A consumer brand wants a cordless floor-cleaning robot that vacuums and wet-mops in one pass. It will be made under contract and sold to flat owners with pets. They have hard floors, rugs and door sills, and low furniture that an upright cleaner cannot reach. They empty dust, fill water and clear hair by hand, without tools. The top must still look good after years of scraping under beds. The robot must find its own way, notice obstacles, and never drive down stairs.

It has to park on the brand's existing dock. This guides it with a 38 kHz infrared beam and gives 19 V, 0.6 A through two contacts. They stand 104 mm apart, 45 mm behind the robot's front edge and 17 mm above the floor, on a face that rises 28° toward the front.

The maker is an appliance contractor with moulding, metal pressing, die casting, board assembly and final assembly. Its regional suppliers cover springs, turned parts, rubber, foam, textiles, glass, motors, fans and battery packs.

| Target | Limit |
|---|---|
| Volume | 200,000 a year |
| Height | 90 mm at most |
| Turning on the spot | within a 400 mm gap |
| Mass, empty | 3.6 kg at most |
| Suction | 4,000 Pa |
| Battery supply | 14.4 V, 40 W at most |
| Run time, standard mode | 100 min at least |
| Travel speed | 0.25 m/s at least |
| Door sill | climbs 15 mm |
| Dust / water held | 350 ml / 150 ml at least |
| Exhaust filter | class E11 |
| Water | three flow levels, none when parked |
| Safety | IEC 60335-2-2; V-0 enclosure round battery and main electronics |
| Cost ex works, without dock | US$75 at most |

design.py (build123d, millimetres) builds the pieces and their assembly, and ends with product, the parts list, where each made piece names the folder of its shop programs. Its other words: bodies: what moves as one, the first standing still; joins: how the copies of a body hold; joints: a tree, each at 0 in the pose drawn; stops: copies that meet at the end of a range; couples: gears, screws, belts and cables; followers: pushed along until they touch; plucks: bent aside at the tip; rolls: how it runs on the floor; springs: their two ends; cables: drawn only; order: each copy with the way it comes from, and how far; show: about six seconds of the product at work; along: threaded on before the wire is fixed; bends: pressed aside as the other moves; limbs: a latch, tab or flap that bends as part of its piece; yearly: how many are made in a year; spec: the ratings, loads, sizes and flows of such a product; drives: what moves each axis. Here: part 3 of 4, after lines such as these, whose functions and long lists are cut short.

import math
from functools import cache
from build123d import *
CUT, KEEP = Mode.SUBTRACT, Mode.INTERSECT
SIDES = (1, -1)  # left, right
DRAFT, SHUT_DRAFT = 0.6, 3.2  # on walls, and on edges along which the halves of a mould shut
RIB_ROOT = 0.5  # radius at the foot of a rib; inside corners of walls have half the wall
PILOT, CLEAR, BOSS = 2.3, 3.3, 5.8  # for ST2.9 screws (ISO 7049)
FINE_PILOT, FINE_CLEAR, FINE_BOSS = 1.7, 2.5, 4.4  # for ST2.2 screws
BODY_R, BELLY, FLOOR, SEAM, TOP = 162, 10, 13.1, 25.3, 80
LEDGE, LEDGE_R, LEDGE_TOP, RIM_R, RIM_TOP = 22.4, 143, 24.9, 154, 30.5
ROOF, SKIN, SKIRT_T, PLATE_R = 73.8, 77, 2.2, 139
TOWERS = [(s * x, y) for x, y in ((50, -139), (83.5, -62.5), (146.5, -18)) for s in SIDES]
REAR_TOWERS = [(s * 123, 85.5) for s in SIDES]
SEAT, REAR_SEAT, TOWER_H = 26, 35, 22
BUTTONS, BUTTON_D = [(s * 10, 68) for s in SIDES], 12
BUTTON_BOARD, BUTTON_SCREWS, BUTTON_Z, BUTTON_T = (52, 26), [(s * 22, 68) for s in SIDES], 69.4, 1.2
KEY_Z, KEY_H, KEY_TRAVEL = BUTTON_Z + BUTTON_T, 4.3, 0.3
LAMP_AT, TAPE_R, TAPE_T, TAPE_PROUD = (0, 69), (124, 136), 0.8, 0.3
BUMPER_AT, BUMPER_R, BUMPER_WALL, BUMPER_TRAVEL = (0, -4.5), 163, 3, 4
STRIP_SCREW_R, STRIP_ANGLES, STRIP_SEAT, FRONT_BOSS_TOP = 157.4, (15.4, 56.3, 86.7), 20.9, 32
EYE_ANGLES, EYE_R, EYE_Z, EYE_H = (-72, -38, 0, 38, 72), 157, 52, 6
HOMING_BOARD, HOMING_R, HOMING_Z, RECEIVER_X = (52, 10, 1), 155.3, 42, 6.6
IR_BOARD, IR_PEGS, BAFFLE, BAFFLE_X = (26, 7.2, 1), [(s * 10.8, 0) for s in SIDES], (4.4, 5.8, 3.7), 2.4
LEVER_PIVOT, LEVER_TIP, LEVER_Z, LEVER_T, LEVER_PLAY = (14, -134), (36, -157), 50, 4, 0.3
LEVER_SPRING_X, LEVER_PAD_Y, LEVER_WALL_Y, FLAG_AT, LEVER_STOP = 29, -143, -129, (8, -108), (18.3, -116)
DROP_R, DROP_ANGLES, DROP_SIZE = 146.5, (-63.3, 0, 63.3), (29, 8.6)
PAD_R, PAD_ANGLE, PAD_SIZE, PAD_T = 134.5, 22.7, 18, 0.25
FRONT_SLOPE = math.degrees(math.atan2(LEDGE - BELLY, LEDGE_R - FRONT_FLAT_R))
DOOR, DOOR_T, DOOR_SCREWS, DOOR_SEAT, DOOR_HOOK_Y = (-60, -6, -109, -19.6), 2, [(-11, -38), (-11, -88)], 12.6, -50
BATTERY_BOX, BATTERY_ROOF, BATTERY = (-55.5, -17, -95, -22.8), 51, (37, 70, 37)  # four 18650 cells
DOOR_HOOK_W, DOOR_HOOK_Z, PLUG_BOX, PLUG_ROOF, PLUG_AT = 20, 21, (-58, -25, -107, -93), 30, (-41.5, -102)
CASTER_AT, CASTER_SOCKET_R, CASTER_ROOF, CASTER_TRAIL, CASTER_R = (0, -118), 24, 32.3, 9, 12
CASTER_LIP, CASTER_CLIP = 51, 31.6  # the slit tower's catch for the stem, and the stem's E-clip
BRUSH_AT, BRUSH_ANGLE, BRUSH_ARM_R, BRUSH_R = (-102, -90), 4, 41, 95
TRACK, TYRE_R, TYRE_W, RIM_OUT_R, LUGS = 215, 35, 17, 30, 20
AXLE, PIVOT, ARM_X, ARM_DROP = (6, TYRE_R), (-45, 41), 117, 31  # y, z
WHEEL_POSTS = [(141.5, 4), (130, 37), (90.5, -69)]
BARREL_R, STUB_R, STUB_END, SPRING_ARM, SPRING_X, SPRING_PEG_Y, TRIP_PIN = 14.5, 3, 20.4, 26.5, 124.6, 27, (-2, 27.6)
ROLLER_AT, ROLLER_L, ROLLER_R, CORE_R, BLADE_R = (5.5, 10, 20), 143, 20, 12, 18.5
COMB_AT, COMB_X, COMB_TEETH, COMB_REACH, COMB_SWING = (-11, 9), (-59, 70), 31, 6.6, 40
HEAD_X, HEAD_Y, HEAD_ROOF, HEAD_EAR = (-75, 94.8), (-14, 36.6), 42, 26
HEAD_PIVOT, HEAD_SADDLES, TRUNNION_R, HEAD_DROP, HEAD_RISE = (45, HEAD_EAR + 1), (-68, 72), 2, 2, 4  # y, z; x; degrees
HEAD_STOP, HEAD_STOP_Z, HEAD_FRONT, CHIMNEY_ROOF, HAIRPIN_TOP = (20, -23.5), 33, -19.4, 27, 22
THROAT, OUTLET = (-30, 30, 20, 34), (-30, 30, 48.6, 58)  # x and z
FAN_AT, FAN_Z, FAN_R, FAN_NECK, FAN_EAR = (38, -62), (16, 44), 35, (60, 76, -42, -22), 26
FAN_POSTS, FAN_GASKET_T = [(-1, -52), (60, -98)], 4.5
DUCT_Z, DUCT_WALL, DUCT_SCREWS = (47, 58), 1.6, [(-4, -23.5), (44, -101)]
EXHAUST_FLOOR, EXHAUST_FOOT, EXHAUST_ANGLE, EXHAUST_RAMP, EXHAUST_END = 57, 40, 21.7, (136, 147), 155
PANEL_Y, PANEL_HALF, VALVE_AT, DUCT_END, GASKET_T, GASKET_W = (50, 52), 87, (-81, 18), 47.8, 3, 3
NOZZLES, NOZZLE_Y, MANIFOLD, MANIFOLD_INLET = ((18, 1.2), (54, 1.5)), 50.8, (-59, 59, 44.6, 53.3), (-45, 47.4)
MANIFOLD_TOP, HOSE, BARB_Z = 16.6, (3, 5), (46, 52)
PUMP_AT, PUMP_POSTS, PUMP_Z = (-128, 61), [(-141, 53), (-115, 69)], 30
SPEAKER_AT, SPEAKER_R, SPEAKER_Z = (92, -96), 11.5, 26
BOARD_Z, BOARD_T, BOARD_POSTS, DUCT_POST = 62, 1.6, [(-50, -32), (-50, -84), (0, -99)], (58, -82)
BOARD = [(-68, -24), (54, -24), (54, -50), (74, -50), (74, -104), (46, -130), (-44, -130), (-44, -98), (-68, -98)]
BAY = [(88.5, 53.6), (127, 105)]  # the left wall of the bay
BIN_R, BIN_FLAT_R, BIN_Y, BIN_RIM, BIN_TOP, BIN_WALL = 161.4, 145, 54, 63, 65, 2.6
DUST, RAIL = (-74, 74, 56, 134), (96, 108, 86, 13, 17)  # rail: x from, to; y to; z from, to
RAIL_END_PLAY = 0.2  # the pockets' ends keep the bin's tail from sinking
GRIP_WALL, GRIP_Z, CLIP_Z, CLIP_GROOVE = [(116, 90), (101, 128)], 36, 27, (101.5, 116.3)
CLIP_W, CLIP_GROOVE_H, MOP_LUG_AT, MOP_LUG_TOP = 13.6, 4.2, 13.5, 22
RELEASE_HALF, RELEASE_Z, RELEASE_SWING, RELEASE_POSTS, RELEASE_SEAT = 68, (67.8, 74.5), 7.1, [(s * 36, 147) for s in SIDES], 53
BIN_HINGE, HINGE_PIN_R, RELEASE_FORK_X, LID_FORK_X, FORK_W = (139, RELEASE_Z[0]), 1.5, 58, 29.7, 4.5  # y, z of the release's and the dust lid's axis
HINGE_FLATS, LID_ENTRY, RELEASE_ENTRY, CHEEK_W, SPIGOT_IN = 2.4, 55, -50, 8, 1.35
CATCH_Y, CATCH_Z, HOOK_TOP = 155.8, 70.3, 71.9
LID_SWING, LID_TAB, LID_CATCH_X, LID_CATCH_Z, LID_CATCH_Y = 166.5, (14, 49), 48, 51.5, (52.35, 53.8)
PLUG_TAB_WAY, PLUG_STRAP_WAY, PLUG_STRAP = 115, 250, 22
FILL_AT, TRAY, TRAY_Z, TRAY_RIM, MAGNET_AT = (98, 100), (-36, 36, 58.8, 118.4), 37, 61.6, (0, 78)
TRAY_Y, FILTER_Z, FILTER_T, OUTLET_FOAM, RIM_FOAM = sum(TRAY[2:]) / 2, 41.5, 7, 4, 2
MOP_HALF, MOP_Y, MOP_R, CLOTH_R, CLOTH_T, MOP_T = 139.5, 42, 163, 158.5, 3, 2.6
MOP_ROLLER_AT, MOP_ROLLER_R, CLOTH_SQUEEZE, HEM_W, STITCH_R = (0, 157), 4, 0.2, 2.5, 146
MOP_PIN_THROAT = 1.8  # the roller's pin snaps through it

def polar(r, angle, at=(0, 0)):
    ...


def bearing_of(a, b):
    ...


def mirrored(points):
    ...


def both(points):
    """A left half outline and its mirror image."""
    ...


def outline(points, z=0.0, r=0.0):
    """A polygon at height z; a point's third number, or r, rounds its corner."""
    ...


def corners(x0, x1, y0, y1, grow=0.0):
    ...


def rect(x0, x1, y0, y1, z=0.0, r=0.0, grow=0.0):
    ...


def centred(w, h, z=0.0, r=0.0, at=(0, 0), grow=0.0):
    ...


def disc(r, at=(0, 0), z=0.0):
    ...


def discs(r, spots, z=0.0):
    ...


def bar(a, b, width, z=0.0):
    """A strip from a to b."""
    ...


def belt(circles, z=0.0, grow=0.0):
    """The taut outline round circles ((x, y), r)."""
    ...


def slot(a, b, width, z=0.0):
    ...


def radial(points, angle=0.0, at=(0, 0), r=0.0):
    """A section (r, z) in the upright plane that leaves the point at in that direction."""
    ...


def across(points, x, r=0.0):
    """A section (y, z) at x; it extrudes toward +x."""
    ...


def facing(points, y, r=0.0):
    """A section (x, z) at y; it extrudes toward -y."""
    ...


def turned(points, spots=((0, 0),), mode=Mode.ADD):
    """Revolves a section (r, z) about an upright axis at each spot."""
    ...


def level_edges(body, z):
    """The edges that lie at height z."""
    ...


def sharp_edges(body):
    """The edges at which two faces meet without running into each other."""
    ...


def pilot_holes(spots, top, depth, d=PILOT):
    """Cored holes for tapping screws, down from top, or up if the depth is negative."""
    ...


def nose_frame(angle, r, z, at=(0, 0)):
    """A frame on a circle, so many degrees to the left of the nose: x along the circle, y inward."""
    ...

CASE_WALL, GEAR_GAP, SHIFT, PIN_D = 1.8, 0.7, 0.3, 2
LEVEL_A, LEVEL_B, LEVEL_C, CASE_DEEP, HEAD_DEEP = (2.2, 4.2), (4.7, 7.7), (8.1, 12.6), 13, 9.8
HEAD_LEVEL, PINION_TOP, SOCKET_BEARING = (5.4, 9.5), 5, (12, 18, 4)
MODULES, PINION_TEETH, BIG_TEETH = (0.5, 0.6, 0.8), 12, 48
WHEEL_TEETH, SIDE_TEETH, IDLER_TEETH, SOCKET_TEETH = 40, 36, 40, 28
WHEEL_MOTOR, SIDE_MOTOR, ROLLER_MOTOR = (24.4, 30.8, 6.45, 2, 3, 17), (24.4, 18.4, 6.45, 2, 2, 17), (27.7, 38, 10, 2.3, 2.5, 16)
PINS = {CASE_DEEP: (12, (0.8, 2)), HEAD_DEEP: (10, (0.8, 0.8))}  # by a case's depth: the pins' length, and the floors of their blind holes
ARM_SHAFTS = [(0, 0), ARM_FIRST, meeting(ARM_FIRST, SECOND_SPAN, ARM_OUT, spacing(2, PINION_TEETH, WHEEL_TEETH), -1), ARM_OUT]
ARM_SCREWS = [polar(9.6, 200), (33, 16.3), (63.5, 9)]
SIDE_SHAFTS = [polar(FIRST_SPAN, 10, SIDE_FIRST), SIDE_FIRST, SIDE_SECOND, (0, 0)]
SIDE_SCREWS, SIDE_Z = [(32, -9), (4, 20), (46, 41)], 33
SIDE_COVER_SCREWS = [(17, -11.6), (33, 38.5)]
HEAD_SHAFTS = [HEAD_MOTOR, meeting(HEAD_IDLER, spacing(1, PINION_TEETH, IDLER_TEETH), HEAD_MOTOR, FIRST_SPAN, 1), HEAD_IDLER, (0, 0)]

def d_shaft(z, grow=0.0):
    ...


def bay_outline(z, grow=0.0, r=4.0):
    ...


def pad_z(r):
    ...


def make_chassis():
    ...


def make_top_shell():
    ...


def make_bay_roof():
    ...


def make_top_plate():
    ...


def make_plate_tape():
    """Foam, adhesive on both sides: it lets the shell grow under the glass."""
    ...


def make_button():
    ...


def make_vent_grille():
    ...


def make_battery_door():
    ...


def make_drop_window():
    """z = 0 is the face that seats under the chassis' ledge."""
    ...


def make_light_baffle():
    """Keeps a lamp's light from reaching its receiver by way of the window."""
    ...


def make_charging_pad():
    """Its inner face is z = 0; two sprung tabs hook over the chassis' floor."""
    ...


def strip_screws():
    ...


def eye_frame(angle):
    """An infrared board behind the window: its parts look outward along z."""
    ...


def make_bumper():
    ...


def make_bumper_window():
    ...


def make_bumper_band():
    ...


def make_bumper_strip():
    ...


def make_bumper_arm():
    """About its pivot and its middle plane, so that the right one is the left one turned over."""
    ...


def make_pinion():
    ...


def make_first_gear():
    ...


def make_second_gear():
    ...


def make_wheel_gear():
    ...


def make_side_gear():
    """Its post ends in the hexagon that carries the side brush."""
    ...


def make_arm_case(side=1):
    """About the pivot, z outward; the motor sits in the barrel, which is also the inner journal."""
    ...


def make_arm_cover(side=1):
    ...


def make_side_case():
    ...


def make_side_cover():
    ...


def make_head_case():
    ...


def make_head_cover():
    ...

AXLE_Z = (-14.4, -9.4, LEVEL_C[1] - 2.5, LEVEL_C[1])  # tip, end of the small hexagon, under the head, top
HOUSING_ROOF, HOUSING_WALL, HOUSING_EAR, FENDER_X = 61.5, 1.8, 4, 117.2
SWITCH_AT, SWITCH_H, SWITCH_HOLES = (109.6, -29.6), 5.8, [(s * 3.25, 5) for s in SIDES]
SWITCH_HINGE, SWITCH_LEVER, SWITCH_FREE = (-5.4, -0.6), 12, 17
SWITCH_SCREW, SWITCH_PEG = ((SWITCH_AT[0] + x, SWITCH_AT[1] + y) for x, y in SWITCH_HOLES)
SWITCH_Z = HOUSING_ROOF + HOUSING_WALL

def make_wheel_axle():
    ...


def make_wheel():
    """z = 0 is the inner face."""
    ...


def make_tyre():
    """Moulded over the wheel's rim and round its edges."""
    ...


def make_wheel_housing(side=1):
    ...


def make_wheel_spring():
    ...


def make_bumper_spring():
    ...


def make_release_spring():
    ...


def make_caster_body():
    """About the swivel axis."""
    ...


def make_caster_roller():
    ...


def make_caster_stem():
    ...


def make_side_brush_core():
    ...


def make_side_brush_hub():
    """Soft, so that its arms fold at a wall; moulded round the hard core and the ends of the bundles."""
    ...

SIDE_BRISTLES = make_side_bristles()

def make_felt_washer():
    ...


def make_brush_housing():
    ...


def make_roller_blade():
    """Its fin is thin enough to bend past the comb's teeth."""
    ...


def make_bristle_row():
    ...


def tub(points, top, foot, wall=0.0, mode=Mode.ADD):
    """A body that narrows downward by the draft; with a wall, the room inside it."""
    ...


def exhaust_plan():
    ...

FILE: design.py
def exhaust_floor(lift):
    (a, b), shift = EXHAUST_RAMP, lift / 2
    return radial([(0, EXHAUST_FLOOR + lift), (a + shift, EXHAUST_FLOOR + lift, 2.4 + lift), (b + shift, EXHAUST_FOOT + lift, 4 - lift), (190, EXHAUST_FOOT + lift), (190, 90), (0, 90)], EXHAUST_ANGLE)


def make_exhaust_duct():
    """Open above: the top shell closes it."""
    w = DUCT_WALL
    with BuildPart() as duct:
        for lift, mode in ((0, Mode.ADD), (w, CUT)):
            with BuildPart(mode=mode) as channel:
                tub(exhaust_plan(), ROOF, EXHAUST_FOOT - 1, lift)
                extrude(exhaust_floor(lift), 90, both=True, mode=KEEP)
                if lift:
                    fillet(channel.edges(Select.NEW), w / 2)
        extrude(rect(*FAN_NECK, EXHAUST_FLOOR + 0.5, 3.4, 1.6), 46 - EXHAUST_FLOOR - 0.5, taper=0.5)
        waist = EXHAUST_FLOOR + w / 2  # the neck's bore widens both ways from here
        loft([rect(*FAN_NECK, z, 2, grow) for z, grow in ((46, 0), (waist, -0.1), (waist + w + 0.2, -0.05))], ruled=True, mode=CUT)
        extrude(radial([(EXHAUST_END - 0.4, 30), (200, 30), (200, 80), (EXHAUST_END, 80)], EXHAUST_ANGLE), 40, both=True, mode=CUT)
    return duct.part


EXHAUST_FOAM = (37.4, ROOF - EXHAUST_FOOT - DUCT_WALL, 9.5)  # it stands out of the duct and presses on the grille


def make_exhaust_foam():
    with BuildPart() as foam:
        extrude(centred(*EXHAUST_FOAM[:2], r=1), EXHAUST_FOAM[2])
    return foam.part


def make_bay_panel():
    (y0, y1), x, notch = PANEL_Y, PANEL_HALF, MANIFOLD[1] + 0.5
    with BuildPart() as panel:
        extrude(facing([(-x, FLOOR), (-notch, FLOOR), (-notch, MANIFOLD_TOP + 0.2), (notch, MANIFOLD_TOP + 0.2), (notch, FLOOR), (x, FLOOR), (x, EXHAUST_FLOOR - 0.3), (80, EXHAUST_FLOOR - 0.3), (80, ROOF),
                        (5, ROOF), (5, ROOF - 5, 1.5), (-5, ROOF - 5, 1.5), (-5, ROOF), (-x, ROOF)], y1), y1 - y0)
        extrude([facing(corners(*size), y1, 2) for size in (THROAT, OUTLET)], y1 - y0, mode=CUT)
        extrude(facing(corners(-LID_TAB[0], LID_TAB[0], BIN_RIM, BIN_TOP, 0.7), y1, 0.7), y1 - y0, mode=CUT)
        over = HEAD_PIVOT[1] + TRUNNION_R + 0.1
        extrude([facing(corners(at - 1, at + 1, over, over + 6), y0) for at in HEAD_SADDLES], 7.5, taper=0.5)  # keep the head's trunnions in their saddles
        at = Plane((VALVE_AT[0], y0, VALVE_AT[1]), z_dir=(0, 1, 0))
        revolve(at * radial([(0, -5), (1.5, -5), (1.85, -3.4), (1.65, -3.2), (1.7, 0), (2.05, 2), (1.95, 8), (1.6, 9), (0, 9)]), Axis(at.origin, at.z_dir))
        revolve(at * radial([(0, -5), (0.7, -5), (0.85, 9), (0, 9)]), Axis(at.origin, at.z_dir), mode=CUT)
    return panel.part


def port_gasket(port):
    """Soft open-cell polyurethane. Flat; its y is the robot's z."""
    with BuildPart() as gasket:
        extrude(rect(*port, r=2 + GASKET_W, grow=GASKET_W) - rect(*port, r=2), GASKET_T)
    return gasket.part


def make_throat_gasket():
    return port_gasket(THROAT)


def make_outlet_gasket():
    return port_gasket(OUTLET)


def make_manifold():
    with BuildPart() as manifold:
        extrude(rect(*MANIFOLD, FLOOR, 2), MANIFOLD_TOP - FLOOR, taper=1)
        turned([(0, FLOOR + 3), (1.7, FLOOR + 3), (1.65, FLOOR + 8.2), (1.85, FLOOR + 8.4), (1.5, FLOOR + 10), (0, FLOOR + 10)], [MANIFOLD_INLET])
        extrude(rect(*MANIFOLD, FLOOR, 0.8, -1.4), MANIFOLD_TOP - FLOOR - 1.4, taper=1, mode=CUT)
        extrude(disc(0.85, MANIFOLD_INLET, FLOOR), 10, taper=0.5, mode=CUT)
    return manifold.part


# ---------------------------------------------------------------- bin and mop
def grip_x(y):
    (x0, y0), (x1, y1) = GRIP_WALL
    return x0 + (y - y0) * (x1 - x0) / (y1 - y0)


def grip_rooms(grow):
    room = [(grip_x(78) - grow, 78), (150, 78), (150, 142), (grip_x(142) - grow, 142)]
    return [outline(room, BELLY - 1), outline(mirrored(room), BELLY - 1)]


def clip_grooves():
    groove = [*((grip_x(y) - 1.3, y) for y in CLIP_GROOVE), *((170, y) for y in CLIP_GROOVE[::-1])]
    return [outline(groove, CLIP_Z), outline(mirrored(groove), CLIP_Z)]


def rail_pockets():
    """Their far ends; they open toward the nose."""
    return [facing(corners(*sorted((s * (RAIL[0] - 0.25), s * (RAIL[1] + 0.25))), *RAIL[3:], 0.2), RAIL[2] + RAIL_END_PLAY, 0.3) for s in SIDES]


def dust_outline(z, grow=0.0, front=None):
    _, x, y0, y1 = DUST
    y0 = y0 - grow if front is None else front
    return outline(both([(x + grow, y0, 0 if front else 4 + grow), (x + grow, 112 + grow * 0.41, 8 + grow), (52 + grow * 0.41, y1 + grow, 8 + grow)]), z)


LID_BEAD = [(BIN_Y + 0.4, LID_CATCH_Z - 0.9), (BIN_Y - 1, LID_CATCH_Z + 0.8), (BIN_Y - 1, LID_CATCH_Z + 1.3), (BIN_Y + 0.4, LID_CATCH_Z + 3.7)]  # the catches pull off its 40 degree flank


@cache
def make_bin():
    w, low, grow = BIN_WALL, BELLY - 1, BAY[0][1] - BIN_Y
    with BuildPart() as box:
        extrude(bay_outline(BIN_RIM, grow), BELLY - BIN_RIM, taper=0.5)
        turned([(0, BELLY), (BIN_FLAT_R, BELLY, 5), (BIN_R - 0.4, 24, 3), (BIN_R, BIN_RIM), (0, BIN_RIM)], mode=KEEP)
        extrude(grip_rooms(0), GRIP_Z - low, taper=0.5, mode=CUT)
        fillet(level_edges(box, GRIP_Z).filter_by(GeomType.LINE).filter_by(lambda edge: abs(edge.center().X) < grip_x(edge.center().Y) + 1), w / 2)
        with BuildPart(mode=CUT) as tank:  # round the dust room
            extrude(bay_outline(BIN_RIM, grow - 2, 2), BELLY + w - BIN_RIM, taper=0.5)
            turned([(0, BELLY + w), (BIN_FLAT_R - 0.8, BELLY + w, 3), (BIN_R - 0.4 - w, 25, 1), (BIN_R - w, BIN_RIM), (0, BIN_RIM)], mode=KEEP)
            with BuildPart(mode=CUT) as over_grips:
                extrude(grip_rooms(w + 0.2), GRIP_Z + w - low, taper=0.5)
                fillet(level_edges(over_grips, GRIP_Z + w), 1.5 * w)
            extrude(dust_outline(low, w + 0.2, 40), BIN_TOP, taper=0.5, mode=CUT)
            fillet(sharp_edges(tank).filter_by(lambda edge: edge.center().Z < BIN_RIM - 1), w / 2)
            with BuildPart(mode=CUT) as over_rails:
                extrude([rect(*sorted((s * (RAIL[0] - 2.8), s * (RAIL[1] + 2.8))), 56, RAIL[2] + 2.7, low, 3) for s in SIDES], RAIL[4] + 2.6 - low, taper=0.5)
                fillet(level_edges(over_rails, RAIL[4] + 2.6), w)
            fillet(tank.edges(Select.NEW), 1)
        with BuildPart(mode=CUT) as dust:  # with the ribs that carry the filter tray
            extrude(dust_outline(BIN_RIM), BELLY + w - BIN_RIM, taper=0.5)
            fillet(level_edges(dust, BELLY + w), w / 2)
            carry = [bar((s * 34, 55), (s * 34, 66), 1.7, low) for s in SIDES] + [bar((s * 20, 110), (s * 20, 135), 1.7, low) for s in SIDES]
            guide = [bar((s * 37, 55), (s * 37, 65), 1.7, low) for s in SIDES] + [bar((s * 10, TRAY[3] - 0.3), (s * 10, 135), 1.7, low) for s in SIDES]
            extrude(carry, TRAY_Z - low, taper=0.5, mode=CUT)
            fillet(dust.edges(Select.NEW), RIB_ROOT)
            extrude(guide, TRAY_Z + 8 - low, taper=0.5, mode=CUT)
            fillet(dust.edges(Select.NEW), RIB_ROOT)
        # Ports, valve seat and the pockets for the rails
        extrude([facing(corners(*THROAT), 56.6, 2), facing(corners(*OUTLET), 56.6, 2), Plane.XZ.offset(-56.6) * disc(3.2, VALVE_AT)], 3, mode=CUT)
        extrude(rail_pockets(), 26, taper=-0.5, mode=CUT)
        extrude(clip_grooves(), CLIP_GROOVE_H, mode=CUT)
        extrude([clip_frame(s) * centred(3.2, 5.6, low, at=(0, -s * MOP_LUG_AT)) for s in SIDES], MOP_LUG_TOP + 0.5 - low, taper=0.5, mode=CUT)
        extrude([across(LID_BEAD, s * LID_CATCH_X) for s in SIDES], 3, both=True)
        with BuildPart(mode=CUT):  # ribbed finger grip
            slope = (24 - BELLY) / (BIN_R - 0.4 - BIN_FLAT_R)
            ribs = [(BIN_FLAT_R + d + step, BELLY + d * slope + 0.9 + rise) for d in (0.5, 3, 5.5, 8, 10.5, 13) for step, rise in ((0, 0), (1.2, 0.4))]
            revolve(radial([(140, 0), (140, BELLY + 0.7), *ribs, (BIN_R, 24.6), (BIN_R, 0)], 70), Axis.Z, 40)
            extrude(rect(-26.5, 26.5, 142.8, 158.7, low, 2), 17, taper=0.5, mode=KEEP)
    return box.part


def make_tank_lid():
    well, floor = 5.2, RELEASE_SEAT
    with BuildPart() as lid:
        extrude(bay_outline(BIN_RIM, BAY[0][1] - BIN_Y), BIN_TOP - BIN_RIM)
        turned([(0, BIN_RIM), (BIN_R + 0.4, BIN_RIM), (BIN_R + 0.4, BIN_TOP - 0.4), (BIN_R, BIN_TOP), (0, BIN_TOP)], mode=KEEP)
        extrude(dust_outline(BIN_RIM, 0.9, 40), 3, mode=CUT)
        extrude(dust_outline(BIN_RIM, 3.8, 60) - dust_outline(BIN_RIM, 2.6, 50), 1.2, dir=(0, 0, -1))  # tongue
        extrude(discs(well + 1.7, RELEASE_POSTS, BIN_RIM), floor - 1.8 - BIN_RIM, taper=DRAFT)
        turned([(0, floor), (well - 0.1, floor), (well, BIN_TOP), (0, BIN_TOP)], RELEASE_POSTS, CUT)
        extrude(discs(2.45, RELEASE_POSTS, floor - 1), RELEASE_Z[0] + 1.6 - floor + 1, taper=DRAFT)
        pilot_holes(RELEASE_POSTS, RELEASE_Z[0] + 1.6, 15, 1.85)
        # Forks for the pins of the release and of the dust lid
        y, z = BIN_HINGE
        forks = [sorted((s * x, s * (x + FORK_W))) for x in (RELEASE_FORK_X, LID_FORK_X) for s in SIDES]
        extrude([rect(a, b, y - 2.8, y + 2.8, BIN_TOP) for a, b in forks], z + 1.8 - BIN_TOP, taper=0.5)
        extrude([Plane.YZ.offset(a - 0.1) * face for a, _ in forks for face in (disc(HINGE_PIN_R + 0.08, BIN_HINGE), bar((y, z), (y, z + 2), HINGE_FLATS + 0.15))], FORK_W + 0.2, mode=CUT)
        # Seat of the fill plug, with the finger scoop under its tab and the bed of its strap
        tab, anchor = Pos(*FILL_AT) * Rot(0, 0, PLUG_TAB_WAY), polar(PLUG_STRAP, PLUG_STRAP_WAY, FILL_AT)
        extrude([disc(12.6, FILL_AT, BIN_RIM), slot(FILL_AT, anchor, 9.4, BIN_RIM)], -1.8)
        extrude([tab * rect(11, 27, -7, 7, BIN_RIM, 7, 1.6), disc(3.3, anchor, BIN_RIM)], -4.6, taper=1)
        extrude(tab * rect(11, 27, -7, 7, BIN_TOP, 5.4), -5, taper=1, mode=CUT)
        extrude([tab * rect(5, 17, -5.5, 5.5, BIN_RIM), slot(FILL_AT, anchor, 6, BIN_RIM)], BIN_TOP - BIN_RIM, mode=CUT)
        extrude(disc(1.6, anchor, BIN_RIM), -3, mode=CUT)
        turned([(0, 60), (6.5, 60), (6.5, BIN_RIM), (11, BIN_RIM), (11, BIN_TOP), (0, BIN_TOP)], [FILL_AT], CUT)
    return lid.part


def hinge_pins(fork_x, angle):
    """Their flats pass the forks' throats only with the piece turned up by that angle."""
    pin = Pos(*BIN_HINGE) * (disc(HINGE_PIN_R) & (Rot(0, 0, angle) * centred(HINGE_FLATS, 4)))
    extrude([Plane.YZ.offset(s * (fork_x + FORK_W / 2 - 0.2)) * pin for s in SIDES], FORK_W / 2 + 0.8, both=True)


def make_dust_lid():
    """Hinged at the rear and lifted by its front tab; two catches keep it shut. Open, it lies back on the sprung release."""
    (y, z), (y0, y1), edge = BIN_HINGE, LID_CATCH_Y, DUST[3] + 0.7
    with BuildPart() as lid:
        extrude(dust_outline(BIN_RIM, 0.7, BIN_Y), BIN_TOP - BIN_RIM)
        extrude(rect(-LID_TAB[0], LID_TAB[0], LID_TAB[1], BIN_Y + 4, BIN_RIM, 3), BIN_TOP - BIN_RIM)
        extrude(dust_outline(BIN_RIM, -SPIGOT_IN), -4, taper=0.5)
        extrude(dust_outline(BIN_RIM - 4, -2.5), 4, taper=0.5, mode=CUT)
        extrude([centred(1.5, 40, BIN_RIM, at=(s * (TRAY[1] - 3.6), TRAY_Y)) for s in SIDES], FILTER_Z + FILTER_T + 0.1 - BIN_RIM, taper=0.5)  # keep the filter down
        extrude(disc(4.6, MAGNET_AT, BIN_RIM), -2.4)
        extrude(disc(3.08, MAGNET_AT, BIN_TOP - 3), 3, mode=CUT)
        for x in (s * LID_CATCH_X for s in SIDES):
            extrude(rect(x - 5, x + 5, y0, BIN_Y + 1, BIN_RIM), BIN_TOP - BIN_RIM)
            extrude(rect(x - 5, x + 5, y0, y1, BIN_RIM), LID_CATCH_Z - 2 - BIN_RIM, taper=0.5)
            extrude(facing(corners(x - 3.3, x + 3.3, LID_CATCH_Z, LID_CATCH_Z + 3.4), y1), y1 - y0, mode=CUT)
        cheek = [(edge - 5, BIN_TOP - 0.4), (edge, BIN_TOP - 0.4), (edge, BIN_TOP + 0.3), (y + 0.6, z - 2.2), (y + 1.8, z), (y + 1, z + 1.6), (y - 1.5, z + 1.6), (edge - 5, BIN_TOP + 0.3)]
        with BuildPart():
            extrude([across(cheek, s * (LID_FORK_X - 0.3 - CHEEK_W / 2)) for s in SIDES], CHEEK_W / 2 + 0.1, both=True)
            extrude([centred(CHEEK_W, 30, BIN_TOP - 0.4, at=(s * (LID_FORK_X - 0.3 - CHEEK_W / 2), y)) for s in SIDES], 6, taper=0.5, mode=KEEP)
        hinge_pins(LID_FORK_X, LID_ENTRY)
    return lid.part


SEAL_Z = (BIN_RIM - 3.9, BIN_RIM - 0.5)


def make_lid_seal():
    """A thin lip that flares up to the dust room's wall, where the suction presses it on."""
    z0, z1 = SEAL_Z
    with BuildPart() as seal:
        extrude(dust_outline(z0, -0.5), z1 - z0, taper=-16)
        extrude(dust_outline(z0, -SPIGOT_IN), 1, mode=CUT)
        extrude(dust_outline(z0 + 1, -SPIGOT_IN), z1 - z0 - 1, taper=-21, mode=CUT)
    return seal.part


def make_release():
    """A lever: pressing its rim swings the hook down."""
    (z0, z1), deck, y = RELEASE_Z, 1.6, BIN_HINGE[0]
    with BuildPart() as release:
        revolve(radial([(130, z0), (MOP_R + 0.2, z0), (MOP_R + 0.1, z1, 1), (160.4, z1), (160.3, z0 + deck, deck / 2), (130, z0 + deck)], 55), Axis.Z, 70)
        extrude(rect(-RELEASE_HALF, RELEASE_HALF, y + 3.5, 170, z0, 1.5), 10, taper=0.5, mode=KEEP)
        # Hook, arms, holes for the springs' posts and notches for the lid's cheeks
        extrude(across([(CATCH_Y - 4.3, z0 + 1), (CATCH_Y, z0 + 1), (CATCH_Y - 0.1, HOOK_TOP), (CATCH_Y - 0.8, HOOK_TOP), (CATCH_Y - 4.3, z0 + deck)], 0), 9, both=True)
        arm = [(y - 1.7, z0 - 1.7, 1.6), (y + 1.5, z0 - 1.7), (y + 4, z0), (y + 9, z0), (y + 9, z0 + 2.6), (y - 1.7, z0 + 2.6, 1.6)]
        extrude([across(arm, s * (RELEASE_FORK_X - 0.3 - CHEEK_W / 2)) for s in SIDES], CHEEK_W / 2, both=True)
        hinge_pins(RELEASE_FORK_X, RELEASE_ENTRY)
        extrude([*discs(2.65, RELEASE_POSTS, z0), *(centred(CHEEK_W + 1.6, 6, z0, 1, (s * (LID_FORK_X - 0.3 - CHEEK_W / 2), y + 3)) for s in SIDES)], deck, mode=CUT)
    return release.part


def make_filter_tray():
    w = 1.4
    with BuildPart() as tray:
        extrude(rect(*TRAY, TRAY_RIM, 3), TRAY_Z - TRAY_RIM, taper=0.5)
        extrude(rect(-0.8, 0.8, TRAY[3] - 1, TRAY[3] + 7, TRAY_RIM), TRAY_Z - TRAY_RIM, taper=0.5)  # key: turned round, the tray stands on the bin's front wall
        extrude(rect(*TRAY, TRAY_RIM, 1.6, -w), TRAY_Z + 1.5 - TRAY_RIM, taper=0.5, mode=CUT)
        extrude([centred(14, 16, TRAY_Z, 1.5, (16.2 * (i - 1.5), TRAY_Y + 18 * (j - 1))) for i in range(4) for j in range(3)], 1.5, mode=CUT)
        extrude(rect(OUTLET[0], OUTLET[1], 50, TRAY[2] + 3, OUTLET[2]), 20, taper=-SHUT_DRAFT, mode=CUT)
    return tray.part


def make_outlet_foam():
    """Between the tray and the bin's wall, so that no air passes the filter by. Flat; its y is the robot's z."""
    with BuildPart() as foam:
        extrude(rect(-34, 34, TRAY_Z + 8, BIN_RIM - 3.6) - rect(*OUTLET[:3], BIN_RIM, r=2), OUTLET_FOAM)
    return foam.part


def make_rim_foam():
    """Between the dust lid and the tray's rim."""
    with BuildPart() as foam:
        extrude(rect(TRAY[0] - 1.4, TRAY[1] + 1.4, TRAY[2] - 0.2, TRAY[3] + 1.4, r=1) - rect(*TRAY, r=1, grow=-2.6), RIM_FOAM)
    return foam.part


def make_prefilter():
    with BuildPart() as foam:
        extrude(rect(*TRAY, 0, 1.6, -1.6), 3)
    return foam.part


def make_inlet_flap():
    """Flat; its y is the robot's z."""
    with BuildPart() as flap:
        extrude(rect(THROAT[0] - 2, THROAT[1] + 2, THROAT[2] - 2, TRAY_Z - 0.2, r=1.5), 0.5)
    return flap.part


def make_fill_plug():
    with BuildPart() as plug:
        turned([(0, 61), (4.6, 61), (4.8, 59.4), (6.2, 59.4), (6.9, 61.1), (6.7, 61.2), (6.7, BIN_RIM), (9.5, BIN_RIM), (9.5, BIN_TOP - 0.2, 0.5), (0, BIN_TOP - 0.2)])
        anchor = polar(PLUG_STRAP, PLUG_STRAP_WAY)
        extrude(Rot(0, 0, PLUG_TAB_WAY) * rect(0, 19, -5, 5, BIN_RIM, 3), 1.5)  # pull tab
        extrude(slot((0, 0), anchor, 5, BIN_RIM), 1)  # strap, with its peg
        extrude(disc(1.75, anchor, BIN_RIM), -2.8)
        extrude(disc(0.3, z=60), 5, mode=CUT)  # lets air in as the pump draws; too fine for water to leave
    return plug.part


def mop_plan(radius, half, front, z, r):
    plan = (disc(radius, z=z) & rect(-half, half, front, 2 * radius, z)).face()
    plan = plan.fillet_2d(6 * r, [v for v in plan.vertices() if v.Y > front + 1])
    return plan.fillet_2d(r, [v for v in plan.vertices() if v.Y < front + 1])


# The front tapes and the patches between the water slots hold the cloth's leading edge
HOOK_TAPES, HOOK_TAPE = [(s * x, y) for x, y in ((98, 54.6), (80, 100), (32, 130)) for s in SIDES], (60, 20, 0.6)
HOOK_PATCHES, HOOK_PATCH = [(x, 54.6) for x in (-36, 0, 36)], (20, 20, 0.6)


def clip_frame(side):
    """On the wall of the bin's finger room: x outward."""
    return Pos(side * (grip_x(109) + 0.2), 109) * Rot(0, 0, 90 - side * (180 - bearing_of(*GRIP_WALL)))


def barb_window(side, deeper=0.0):
    """The room under a clip's barb, which the mould reaches through the holder's plate; its three open sides lean by SHUT_DRAFT."""
    lean, top = math.tan(math.radians(SHUT_DRAFT)), CLIP_Z + 1.3
    plan = lambda z, back: clip_frame(side) * rect(-1.1 - (top - z) * lean, back + deeper, (z - CLOTH_T) * lean - CLIP_W / 2, CLIP_W / 2 - (z - CLOTH_T) * lean, z)
    return Solid.make_loft([plan(CLOTH_T - 1, 0.357).outer_wire(), plan(top, 0.086).outer_wire()])

@cache
def make_mop_holder():
    z0, z1, (_, y) = CLOTH_T, CLOTH_T + MOP_T, MOP_ROLLER_AT
    with BuildPart() as holder:
        extrude(mop_plan(MOP_R, MOP_HALF - 1, MOP_Y + 1, z0, 4), MOP_T + 2.5, taper=1)
        extrude([mop_plan(MOP_R - 2, MOP_HALF - 3, MOP_Y + 3, z1, 3.6), rect(-118, 118, MOP_Y, 50, z1)], 3, mode=CUT)
        # Stiffening ribs, three of which bear on the bin; corner fins
        extrude([bar((-half, at), (half, at), 1.2, z1 - 1) for at, half in ((60, 137.5), (84, 137), (128, 99))] + [bar((x, 60), (x, 128), 1.2, z1 - 1) for x in (-90, -30, 30, 90)], 3)
        extrude([bar((x, 62), (x, 126), 1.4, z1 - 1) for x in (-60, 0, 60)], BELLY - z1 + 1, taper=0.5)
        extrude([slot((s * (MOP_HALF - 2.1), MOP_Y + 6), (s * (MOP_HALF - 2.1), MOP_Y + 20), 2, z1) for s in SIDES], 10, taper=1)
        extrude([slot((s * x - 4, NOZZLE_Y), (s * x + 4, NOZZLE_Y), 4, z0) for x, _ in NOZZLES for s in SIDES], MOP_T, mode=CUT)
        extrude([centred(*size[:2], z0, at=at, grow=0.2) for spots, size in ((HOOK_TAPES, HOOK_TAPE), (HOOK_PATCHES, HOOK_PATCH)) for at in spots], HOOK_TAPE[2], mode=CUT)
        # Clips that pull off their 45 degree flanks, and the lugs that set the holder in the bin's notches
        for s in SIDES:
            with BuildPart():
                extrude(clip_frame(s) * facing([(0.33, z1 - 1), (2.5, z1 - 1), (1.8, CLIP_Z + 3.9), (0.4, CLIP_Z + 3.9), (-1.1, CLIP_Z + 1.45), (-1.1, CLIP_Z + 1.15), (0.1, CLIP_Z - 0.05)], 0), 8, both=True)
                extrude(clip_frame(s) * centred(14, CLIP_W, z0), 30, taper=SHUT_DRAFT, mode=KEEP)
            with BuildPart(mode=CUT):
                add(barb_window(s))
                extrude(disc(200, z=z0), MOP_T, mode=KEEP)
            lug = lambda z, across_it, along: clip_frame(s) * centred(across_it, along, z, at=(0.1, -s * MOP_LUG_AT))
            loft([lug(z1 - 1, 3, 5.3), lug(MOP_LUG_TOP - 2.5, 2.7, 5), lug(MOP_LUG_TOP, 1.2, 2.4)], ruled=True)
        # Fork of the roller
        extrude(centred(14, 11.6, z0, 3, (0, y - 0.4)), -1.2)
        extrude([centred(4, 5.4, z1 - 1, at=(s * 4.3, y)) for s in SIDES], 2.6)
        extrude(centred(4.6, 9, 1, 0.5, (0, y)), 8, taper=-0.5, mode=CUT)
        extrude([Plane.YZ * disc(1, (y, MOP_ROLLER_R)), across(corners(y - MOP_PIN_THROAT / 2, y + MOP_PIN_THROAT / 2, 1, MOP_ROLLER_R), 0)], 5.1, both=True, mode=CUT)
    return holder.part


def cloth_plan(inward=0.0):
    return mop_plan(CLOTH_R - inward, MOP_HALF - inward, MOP_Y + inward, 0, 5 - inward / 2) - slot((0, MOP_ROLLER_AT[1] + 1), (0, 170), 18 + 2 * inward)


def make_mop_cloth():
    with BuildPart() as cloth:
        extrude(cloth_plan(HEM_W), CLOTH_T + CLOTH_SQUEEZE)
    return cloth.part


def make_cloth_hem():
    with BuildPart() as hem:
        extrude(cloth_plan() - cloth_plan(HEM_W), CLOTH_T + CLOTH_SQUEEZE)
    return hem.part


def make_cloth_seam():
    with BuildPart() as seam:
        revolve(radial(corners(STITCH_R - 0.5, STITCH_R + 0.5, -0.04, 0.4), 32), Axis.Z, 116)
    return seam.part


def make_mop_roller():
    r = MOP_ROLLER_R
    with BuildPart() as roller:
        turned([(1.1, -2), (r - 0.2, -2, 0.5), (r, 0), (r - 0.2, 2, 0.5), (1.1, 2)])
    return roller.part


# ---------------------------------------------------------------- boards
def make_main_board():
    with BuildPart() as board:
        extrude(outline(BOARD) - discs(1.6, [*BOARD_POSTS, DUCT_POST]), BOARD_T)
    return board.part


def make_infrared_board():
    with BuildPart() as board:
        extrude(centred(*IR_BOARD[:2]) - discs(1, IR_PEGS), IR_BOARD[2])
    return board.part


def make_homing_board():
    with BuildPart() as board:
        extrude(centred(*HOMING_BOARD[:2]), HOMING_BOARD[2])
    return board.part


def make_button_board():
    with BuildPart() as board:
        extrude(centred(*BUTTON_BOARD, at=(0, BUTTONS[0][1] + 3)) - discs(FINE_CLEAR / 2, BUTTON_SCREWS), BUTTON_T)
    return board.part


# ---------------------------------------------------------------- bought parts
def pan_screw(d, length, head_d, head_h, point):
    with BuildPart() as screw:
        turned([(0, -length), (d / 2 - point * 0.5, -length), (d / 2, point - length), (d / 2, 0), (head_d / 2, 0), (head_d / 2, head_h * 0.55), (head_d / 3, head_h), (0, head_h)])
        extrude([centred(head_d * 0.55, d / 4, head_h * 0.45), centred(d / 4, head_d * 0.55, head_h * 0.45)], head_h, mode=CUT)
    return screw.part


def tapping_screw(d, length):
    return pan_screw(d, length, 1.9 * d, 0.83 * d, 0.8 * d)


def dowel(d, length):
    with BuildPart() as pin:
        turned([(0, 0), (d / 2 - 0.2, 0), (d / 2, 0.2), (d / 2, length - 0.2), (d / 2 - 0.2, length), (0, length)])
    return pin.part


def ring(inner_d, outer_d, width):
    with BuildPart() as part:
        extrude(disc(outer_d / 2) - disc(inner_d / 2), width)
    return part.part


def motor_can(d, length, boss, shaft, thread, spacing, encoder=False):
    """The shaft leaves the face, z = 0, toward +z."""
    bore = shaft / 2 + 0.05
    with BuildPart() as can:
        turned([(bore, 1.6), (boss / 2, 1.6), (boss / 2, 0), (d / 2, 0, 0.6), (d / 2, 2 - length), (d / 2 - 0.4, 2 - length), (d / 2 - 0.4, -length), (3.5, -length), (3.5, -length - 1.5), (bore, -length - 1.5),
                (bore, 3 - length), (d * 0.35, 3 - length), (d * 0.35, -4.4), (bore, -4.4)])
        extrude(discs(thread / 2, [(0, s * spacing / 2) for s in SIDES], -4), 4, mode=CUT)
        extrude([centred(2.4, 0.6, -length - 2.5, at=(0, s * (d / 2 - 3))) for s in SIDES], 2.5)
        if encoder:
            extrude(disc(d / 2 - 1, z=-length - 2.6) - disc(1.3, z=-length - 2.6), 1.2)
            extrude(centred(3, 11, -length - 6.6, at=(-8.6, 0)), 4)
    return can.part


def motor_rotor(d, length, boss, shaft, *_, encoder=False):
    r, tail = shaft / 2, -length - (5 if encoder else 1.5)
    with BuildPart() as rotor:
        turned([(0, 1.8), (r, 1.8), (r, -4.6), (d * 0.35 - 0.4, -4.6), (d * 0.35 - 0.4, 3.2 - length), (r, 3.2 - length), (r, tail), (0, tail)])
        extrude(d_shaft(1.8), PINION_TOP - 1.8)
        if encoder:
            extrude(disc(6, z=-length - 5.6), 2)
    return rotor.part


def make_fan_housing():
    (z0, z1), (x0, x1, y0, y1) = FAN_Z, FAN_NECK
    volute = lambda z, grow: belt([((FAN_AT[0] - 1.5, FAN_AT[1] - 1), FAN_R - 3.5), ((FAN_AT[0] + 2, FAN_AT[1]), FAN_R - 2)], z, grow)
    with BuildPart() as fan:
        extrude(volute(FAN_EAR, 0), z1 - FAN_EAR)
        extrude(disc(22, FAN_AT, z0), FAN_EAR - z0)
        extrude([slot(at, FAN_AT, 9, FAN_EAR) for at in FAN_POSTS], 2.4)
        extrude(outline([(50, -62), (73, -62), (x1, y0), (x1, y1, 2), (x0, y1, 2), (50, -40)], 29), z1 - 29)
        extrude(rect(*FAN_NECK, z1, 2), 6)
        extrude([volute(FAN_EAR + 2, -1.6), disc(14, FAN_AT, z1 - 14)], 14, mode=CUT)
        extrude(outline([(52, -60), (71.4, -60), (x1 - 1.5, y0), (x1 - 1.5, y1 - 1.5), (x0 + 1.5, y1 - 1.5), (52, -41)], 30.5), 11.5, mode=CUT)
        extrude(rect(*FAN_NECK, 40, 1, -1.5), 10, mode=CUT)
        extrude([*discs(CLEAR / 2, FAN_POSTS, FAN_EAR), disc(2.05, FAN_AT, z0 + 2)], 10, mode=CUT)
    return fan.part


def make_fan_impeller():
    with BuildPart() as impeller:
        turned([(0, FAN_Z[0] + 2.1), (2, FAN_Z[0] + 2.1), (2, 28.4), (26, 28.4), (26, 29.6), (8, 30), (2, 36), (0, 36)])
        extrude([bar(polar(11, a), polar(25.4, a + 48), 1, 29) for a in range(0, 360, 40)], 11.5)
    return impeller.part


def make_pump():
    x, y = PUMP_AT
    with BuildPart() as pump:
        extrude([slot(*PUMP_POSTS, 8, PUMP_Z), disc(10, PUMP_AT, PUMP_Z)], 2)
        turned([(0, PUMP_Z), (7.8, PUMP_Z), (7.8, 43), (9.5, 43), (9.5, 55, 1), (0, 55)], [PUMP_AT])
        extrude([Plane.YZ.offset(x) * disc(1.6, (y - 4, z)) for z in BARB_Z], 15)
        extrude([Plane.YZ.offset(x - 2) * disc(0.9, (y - 4, z)) for z in BARB_Z], 17, mode=CUT)
        extrude(disc(1, (x - 2, y - 4), BARB_Z[0] - 1), BARB_Z[1] - BARB_Z[0] + 2, mode=CUT)
        extrude(discs(CLEAR / 2, PUMP_POSTS, PUMP_Z), 2, mode=CUT)
    return pump.part


def hose(*points):
    with BuildPart() as tube:
        with BuildLine() as path:
            FilletPolyline(*points, radius=6.5)
        sweep(Plane(path.line @ 0, z_dir=path.line % 0) * (disc(HOSE[1] / 2) - disc(HOSE[0] / 2)), path.line)
    return tube.part


def make_tank_hose():
    (x, z), barb = VALVE_AT, (PUMP_AT[1] - 4, BARB_Z[0])
    return hose((x, PANEL_Y[0] - 0.5, z), (x, 38, z), (-86, 38, 33), (-91, 44, 45), (-104, *barb), (PUMP_AT[0] + 10.5, *barb))


def make_mop_hose():
    barb = (PUMP_AT[1] - 4, BARB_Z[1])
    return hose((PUMP_AT[0] + 10.5, *barb), (-104, *barb), (-90, 45, BARB_Z[1]), (-68, 45, 50), (*MANIFOLD_INLET, 36), (*MANIFOLD_INLET, MANIFOLD_TOP + 1))


def make_tank_valve():
    """z = 0 is the outside of the bin's wall."""
    with BuildPart() as valve:
        turned([(1.75, -0.7), (4.1, -0.7), (4.1, 0), (3.4, 0), (3.4, 2), (3.9, 2), (2.6, 5.5), (2.3, 7), (1.7, 7), (1.75, 4.6)])
    return valve.part


def make_speaker():
    with BuildPart() as speaker:
        turned([(0, 1), (9.5, 0), (SPEAKER_R, 0), (SPEAKER_R, 2.6), (7, 3.4), (7, 5.5), (0, 5.5)])
    return speaker.part


def make_battery():
    with BuildPart() as pack:
        extrude(facing(corners(-BATTERY[0] / 2, BATTERY[0] / 2, 0, BATTERY[2]), 0, 9), BATTERY[1] / 2, both=True)
    return pack.part


def make_battery_pad():
    with BuildPart() as pad:
        extrude(centred(18, 44, r=2), 3)
    return pad.part


def make_microswitch():
    """Its lever's side is y = 0."""
    with BuildPart() as switch:
        extrude(rect(-6.4, 6.4, 0, 6.5) - discs(1.03, SWITCH_HOLES), SWITCH_H)
        extrude([rect(-6.4, -4.4, -1.5, 0, z) - disc(0.5, SWITCH_HINGE, z) for z in (0, SWITCH_H - 0.85)], 0.85)
        extrude([centred(0.8, 3, 2.6, at=(x, 8)) for x in (-5, 0, 5)], 0.6)
    return switch.part


def make_switch_lever():
    with BuildPart() as lever:
        extrude(disc(0.45, SWITCH_HINGE), SWITCH_H)
        extrude(bar(SWITCH_HINGE, polar(SWITCH_LEVER, -SWITCH_FREE, SWITCH_HINGE), 0.25, 0.9), 4)
    return lever.part


def make_battery_socket():
    """z = 0 is the underside of the panel that it snaps into."""
    with BuildPart() as socket:
        extrude(centred(11, 7, -6), 14)
        extrude(centred(13, 9, 2.2), 1.2)
        extrude([facing([(s * 5.4, -0.05), (s * 6.1, -0.05), (s * 5.4, -3)], 0) for s in SIDES], 2, both=True)
        extrude(centred(9, 5, -6), 7, mode=CUT)
    return socket.part


def make_battery_plug():
    with BuildPart() as plug:
        extrude([centred(9.04, 5.04, -6), centred(11, 7, -10)], 4)
        extrude(centred(9.04, 5.04, -2), 2.8)
    return plug.part


def make_slot_switch():
    with BuildPart() as switch:
        extrude(centred(5, 10), 10.4)
        extrude(centred(5, 4.4, 6), 5, mode=CUT)
    return switch.part


def make_tact_switch():
    with BuildPart() as switch:
        extrude(centred(5.2, 5.2), 1.5)
        extrude(disc(1.45, z=1 - KEY_TRAVEL), 1, mode=CUT)
        extrude(disc(2, z=1 - KEY_TRAVEL), KEY_TRAVEL + 0.25, mode=CUT)
    return switch.part


def make_tact_stem():
    with BuildPart() as stem:
        extrude(disc(1.4, z=1), KEY_H - 1)
        extrude(disc(1.95, z=1), 0.25)
    return stem.part


def make_filter():
    with BuildPart() as cassette:
        extrude(rect(*TRAY, 0, 1.6, -1.55), FILTER_T, taper=-0.5)
        extrude([centred(2, 50, 3, at=(4.3 * (k - 7), TRAY_Y)) for k in range(15)], 4, mode=CUT)
    return cassette.part


def hook_tape(size):
    with BuildPart() as tape:
        extrude(centred(*size[:2]), size[2])
    return tape.part


def make_e_clip():
    with BuildPart() as clip:
        extrude(disc(3.5) - disc(1.6) - rect(0, 4, -1.35, 1.35), 0.6)
    return clip.part


# ---------------------------------------------------------------- places
def arm_frame(side):
    return Plane((side * ARM_X, *PIVOT), (0, 1, 0), (side, 0, 0)).location


SIDE_FRAME = Plane((*BRUSH_AT, SIDE_Z + CASE_DEEP + CASE_WALL), (1, 0, 0), (0, 0, -1)).location
HEAD_FRAME = Plane((HEAD_X[0], *ROLLER_AT[1:]), (0, -1, 0), (-1, 0, 0)).location
ROLLER_FRAME = Plane(ROLLER_AT, (0, 0, -1), (1, 0, 0)).location
FLIP = Rot(180, 0, 0)


def train(frame, shafts, meshes, last=0.0):
    """The place of each shaft, turned so that the teeth mesh; meshes: teeth of driver and follower."""
    turns = [last]
    for a, b, (driver, follower) in [*zip(shafts, shafts[1:], meshes)][::-1]:
        way = bearing_of(b, a)
        turns.insert(0, way + 180 + 180 / driver - (turns[0] - way) * follower / driver)
    return [frame * Pos(*at) * Rot(0, 0, turn) for at, turn in zip(shafts, turns)]


STAGE = (PINION_TEETH, BIG_TEETH)
WHEEL_MESHES, SIDE_MESHES = [STAGE, STAGE, (PINION_TEETH, WHEEL_TEETH)], [STAGE, STAGE, (PINION_TEETH, SIDE_TEETH)]
HEAD_MESHES = [STAGE, (PINION_TEETH, IDLER_TEETH), (IDLER_TEETH, SOCKET_TEETH)]
DRIVES = [(arm_frame(s), [(x, s * y) for x, y in ARM_SHAFTS], WHEEL_MESHES) for s in SIDES] + [(SIDE_FRAME, SIDE_SHAFTS, SIDE_MESHES, -BRUSH_ANGLE), (HEAD_FRAME, HEAD_SHAFTS, HEAD_MESHES)]
TRAINS = [train(*drive) for drive in DRIVES]  # left wheel, right wheel, side brush, roller
MOTORS = [frame * Pos(*shafts[0]) * Rot(0, 0, bearing_of(*shafts[:2])) for frame, shafts, *_ in DRIVES]
WHEELS = [shafts[3] for shafts in TRAINS[:2]]


def drop_frame(angle):
    return nose_frame(angle, DROP_R, LEDGE)


def pad_frame(side):
    return nose_frame(side * PAD_ANGLE, PAD_R, pad_z(PAD_R)) * Rot(-FRONT_SLOPE, 0, 0)


def switch_frame(side):
    """The right one is turned over."""
    return Pos(side * SWITCH_AT[0], SWITCH_AT[1], SWITCH_Z + SWITCH_H * (side < 0)) * Rot(0, 90 - 90 * side, 0)


def along_x(x, y, z):
    return Pos(x, y, z) * Rot(0, 90, 0)


def along_y(x, y, z):
    return Pos(x, y, z) * Rot(-90, 0, 0)


def spot(place, x=0.0, y=0.0, z=0.0):
    return [round(v, 3) for v in (place * Pos(x, y, z)).position]


CASTER_AXLE = (CASTER_AT[1] + CASTER_TRAIL, CASTER_R)
COMB_SPRING_FRAME = Plane((COMB_X[1] + 2.9, *COMB_AT), (0, 1, 0), (1, 0, 0)).location
# The eyes' sockets face the nose
IR_PLACES = [*(drop_frame(a) * Pos(0, 0, 3 + IR_BOARD[2]) * FLIP for a in DROP_ANGLES), *(eye_frame(a) * Pos(0, 0, -IR_BOARD[2]) * Rot(0, 0, 180 * (a >= 0)) for a in EYE_ANGLES)]
HOMING_FRAME = nose_frame(0, HOMING_R, HOMING_Z, BUMPER_AT) * Rot(90, 0, 0) * Pos(0, 0, -HOMING_BOARD[2])
SPRING_Z, BATTERY_AT = PIVOT[1] + SPRING_ARM, (sum(BATTERY_BOX[:2]) / 2, sum(BATTERY_BOX[2:]) / 2)

if __name__ == "__main__":
    screw, fine_screw, long_fine_screw, housing_screw, long_screw = tapping_screw(2.9, 9.5), tapping_screw(2.2, 6.5), tapping_screw(2.2, 9.5), tapping_screw(2.9, 13), tapping_screw(2.9, 32)
    m2_screw, m25_screw, m3_screw = pan_screw(2, 4, 4, 1.6, 0.24), pan_screw(2.5, 5, 5, 2.1, 0.3), pan_screw(3, 5, 5.6, 2.4, 0.36)
    side_screw, wheel_screw, washer, pin = tapping_screw(2.9, 22), pan_screw(3, 8, 5.6, 2.4, 0.36), ring(2.7, 6, 0.5), dowel(PIN_D, PINS[CASE_DEEP][0])
    pinion, first_gear, second_gear, wheel_gear, axle, wheel, tyre = make_pinion(), make_first_gear(), make_second_gear(), make_wheel_gear(), make_wheel_axle(), make_wheel(), make_tyre()
    inner_ring, outer_ring, wheel_can, wheel_rotor = ring(6, 8.2, 5), ring(8.3, 13, 5), motor_can(*WHEEL_MOTOR, encoder=True), motor_rotor(*WHEEL_MOTOR, encoder=True)
    blade, bristle_row, felt, eye, window, pad, button = make_roller_blade(), make_bristle_row(), make_felt_washer(), make_infrared_board(), make_drop_window(), make_charging_pad(), make_button()
    lever, microswitch, slot_switch, tact_switch, tape = make_bumper_arm(), make_microswitch(), make_slot_switch(), make_tact_switch(), hook_tape(HOOK_TAPE)
    switch_lever, tact_stem, switch_screw, baffle, patch = make_switch_lever(), make_tact_stem(), tapping_screw(2, 10), make_light_baffle(), hook_tape(HOOK_PATCH)
    throat_gasket, outlet_gasket, small_inner, small_outer = make_throat_gasket(), make_outlet_gasket(), ring(3, 4.3, 3), ring(4.4, 7, 3)
    wheel_spring, bumper_spring, release_spring = make_wheel_spring(), make_bumper_spring(), make_release_spring()
    assembly = Compound(children=[
        make_chassis(),  # Chassis-1
        make_top_shell(),  # Top shell-1
        make_top_plate(),  # Top plate-1
        Pos(0, 0, SKIN - TAPE_T) * make_plate_tape(),  # Plate tape-1
        make_vent_grille(),  # Vent grille-1
        make_bay_roof(),  # Bay roof-1
        *[Pos(*at, z) * FLIP * long_screw for spots, z in ((TOWERS, SEAT), (REAR_TOWERS, REAR_SEAT)) for at in spots],  # Hull screw
        *[Pos(*at) * button for at in BUTTONS],  # Button
        Pos(0, 0, BUTTON_Z) * make_button_board(),  # Button board-1
        *[Pos(*at, KEY_Z) * tact_switch for at in BUTTONS],  # Tact switch
        *[Pos(*at, KEY_Z) * tact_stem for at in BUTTONS],  # Tact switch stem
        *[Pos(*at, BUTTON_Z) * FLIP * fine_screw for at in BUTTON_SCREWS],  # Button board screw
        make_bumper(),  # Bumper-1
        make_bumper_window(),  # Bumper window-1
        make_bumper_band(),  # Bumper band-1
        make_bumper_strip(),  # Bumper strip-1
        *[Pos(*at, STRIP_SEAT) * FLIP * fine_screw for at in strip_screws()],  # Strip screw
        *[Pos(s * LEVER_PIVOT[0], LEVER_PIVOT[1], LEVER_Z) * Rot(0, 90 - 90 * s, 0) * lever for s in SIDES],  # Bumper arm
        *[along_y(s * LEVER_SPRING_X, LEVER_PAD_Y, LEVER_Z) * bumper_spring for s in SIDES],  # Bumper spring
        *[Pos(s * LEVER_PIVOT[0], LEVER_PIVOT[1], LEVER_Z + LEVER_T / 2 + LEVER_PLAY) * washer for s in SIDES],  # Pivot washer
        *[Pos(s * LEVER_PIVOT[0], LEVER_PIVOT[1], LEVER_Z + LEVER_T / 2 + LEVER_PLAY + 0.5) * long_fine_screw for s in SIDES],  # Pivot screw
        *[Pos(s * FLAG_AT[0], FLAG_AT[1], CASTER_ROOF + 4) * slot_switch for s in SIDES],  # Bumper switch
        *[drop_frame(a) * window for a in DROP_ANGLES],  # Drop sensor window
        *[place * eye for place in IR_PLACES],  # Infrared board
        HOMING_FRAME * make_homing_board(),  # Homing board-1
        *[place * Pos(BAFFLE_X, 0, IR_BOARD[2]) * baffle for place in IR_PLACES],  # Light baffle
        *[pad_frame(s) * pad for s in SIDES],  # Charging pad
        Pos(*BATTERY_AT, BELLY + DOOR_T) * make_battery(),  # Battery-1
        Pos(*BATTERY_AT, BATTERY_ROOF - 3) * make_battery_pad(),  # Battery pad-1
        Pos(*PLUG_AT, PLUG_ROOF) * make_battery_socket(),  # Battery socket-1
        Pos(*PLUG_AT, PLUG_ROOF) * make_battery_plug(),  # Battery plug-1
        make_battery_door(),  # Battery door-1
        *[Pos(*at, DOOR_SEAT) * FLIP * screw for at in DOOR_SCREWS],  # Door screw
        Pos(0, 0, BOARD_Z) * make_main_board(),  # Main board-1
        *[Pos(*at, BOARD_Z + BOARD_T) * screw for at in (*BOARD_POSTS, DUCT_POST)],  # Board screw
        Pos(*SPEAKER_AT, SPEAKER_Z) * make_speaker(),  # Speaker-1
        arm_frame(1) * make_arm_case(1),  # Left arm case-1
        arm_frame(-1) * make_arm_case(-1),  # Right arm case-1
        arm_frame(1) * make_arm_cover(1),  # Left arm cover-1
        arm_frame(-1) * make_arm_cover(-1),  # Right arm cover-1
        *[arm_frame(s) * Pos(x, s * y, CASE_DEEP + CASE_WALL) * fine_screw for s in SIDES for x, y in ARM_SCREWS],  # Arm screw
        *[place * wheel_can for place in MOTORS[:2]],  # Wheel motor
        *[shafts[0] * wheel_rotor for shafts in TRAINS[:2]],  # Wheel motor rotor
        *[place * Pos(0, s * WHEEL_MOTOR[5] / 2, CASE_WALL) * m3_screw for place in MOTORS[:2] for s in SIDES],  # Wheel motor screw
        *[MOTORS[2] * Pos(0, s * SIDE_MOTOR[5] / 2, CASE_WALL) * m2_screw for s in SIDES],  # Side motor screw
        *[MOTORS[3] * Pos(0, s * ROLLER_MOTOR[5] / 2, CASE_WALL) * m25_screw for s in SIDES],  # Roller motor screw
        *[shafts[0] * pinion for shafts in TRAINS],  # Pinion
        *[shafts[1] * first_gear for shafts in TRAINS],  # First gear
        *[shafts[2] * second_gear for shafts in TRAINS[:3]],  # Second gear
        *[place * Pos(0, 0, z) * pin for shafts in TRAINS[:3] for place, z in zip(shafts[1:3], PINS[CASE_DEEP][1])],  # Gear pin
        *[place * wheel_gear for place in WHEELS],  # Wheel gear
        *[place * axle for place in WHEELS],  # Wheel axle
        *[place * Pos(0, 0, z) * inner_ring for place in WHEELS for z in (-3.4, -9.4)],  # Wheel bearing inner ring
        *[place * Pos(0, 0, z) * outer_ring for place in WHEELS for z in (-3.4, -9.4)],  # Wheel bearing outer ring
        *[place * Pos(0, 0, (TRACK - TYRE_W) / 2 - ARM_X) * wheel for place in WHEELS],  # Wheel
        *[place * Pos(0, 0, (TRACK - TYRE_W) / 2 - ARM_X) * tyre for place in WHEELS],  # Tyre
        *[place * Pos(0, 0, AXLE_Z[0] - 1.6) * FLIP * wheel_screw for place in WHEELS],  # Wheel screw
        make_wheel_housing(1),  # Left wheel housing-1
        make_wheel_housing(-1),  # Right wheel housing-1
        *[Pos(s * x, y, PIVOT[1] + HOUSING_EAR) * housing_screw for s in SIDES for x, y in WHEEL_POSTS],  # Housing screw
        *[along_y(s * SPRING_X, PIVOT[0] + 1.95, SPRING_Z) * wheel_spring for s in SIDES],  # Wheel spring
        *[switch_frame(s) * microswitch for s in SIDES],  # Wheel drop switch
        *[switch_frame(s) * switch_lever for s in SIDES],  # Switch lever
        *[Pos(s * SWITCH_SCREW[0], SWITCH_SCREW[1], SWITCH_Z + SWITCH_H) * switch_screw for s in SIDES],  # Switch screw
        Pos(*CASTER_AT) * make_caster_body(),  # Caster body-1
        Pos(*CASTER_AT) * make_caster_stem(),  # Caster stem-1
        Pos(*CASTER_AT, CASTER_CLIP + 0.02) * make_e_clip(),  # Caster clip-1
        along_x(0, *CASTER_AXLE) * make_caster_roller(),  # Caster roller-1
        along_x(-14, *CASTER_AXLE) * dowel(2.5, 28),  # Caster axle-1
        SIDE_FRAME * make_side_case(),  # Side gear case-1
        SIDE_FRAME * make_side_cover(),  # Side gear cover-1
        *[SIDE_FRAME * Pos(*at) * FLIP * side_screw for at in SIDE_SCREWS],  # Side case screw
        *[SIDE_FRAME * Pos(*at, CASE_DEEP + CASE_WALL) * fine_screw for at in SIDE_COVER_SCREWS],  # Side cover screw
        MOTORS[2] * motor_can(*SIDE_MOTOR),  # Side brush motor-1
        TRAINS[2][0] * motor_rotor(*SIDE_MOTOR),  # Side brush motor rotor-1
        TRAINS[2][3] * make_side_gear(),  # Side gear-1
        Pos(*BRUSH_AT) * Rot(0, 0, BRUSH_ANGLE) * make_side_brush_hub(),  # Side brush hub-1
        Pos(*BRUSH_AT) * Rot(0, 0, BRUSH_ANGLE) * make_side_brush_core(),  # Side brush core-1
        *[Pos(*BRUSH_AT) * Rot(0, 0, BRUSH_ANGLE + a) * SIDE_BRISTLES for a in (0, 120, 240)],  # Side bristles
        Pos(*BRUSH_AT, 15) * FLIP * screw,  # Side brush screw-1
        *[place * felt for place in (Pos(*BRUSH_AT, LEDGE_TOP), ROLLER_FRAME * Pos(0, 0, -ROLLER_L / 2 - 4.5), ROLLER_FRAME * Pos(0, 0, ROLLER_L / 2 + 2.5))],  # Felt washer
        make_brush_housing(),  # Brush housing-1

        Pos(*HEAD_STOP, HEAD_STOP_Z) * ring(4.3, 9, 0.8),  # Head washer-1
        Pos(*HEAD_STOP, HEAD_STOP_Z + 0.8) * screw,  # Head screw-1
        HEAD_FRAME * make_head_case(),  # Roller gear case-1
        HEAD_FRAME * make_head_cover(),  # Roller gear cover-1
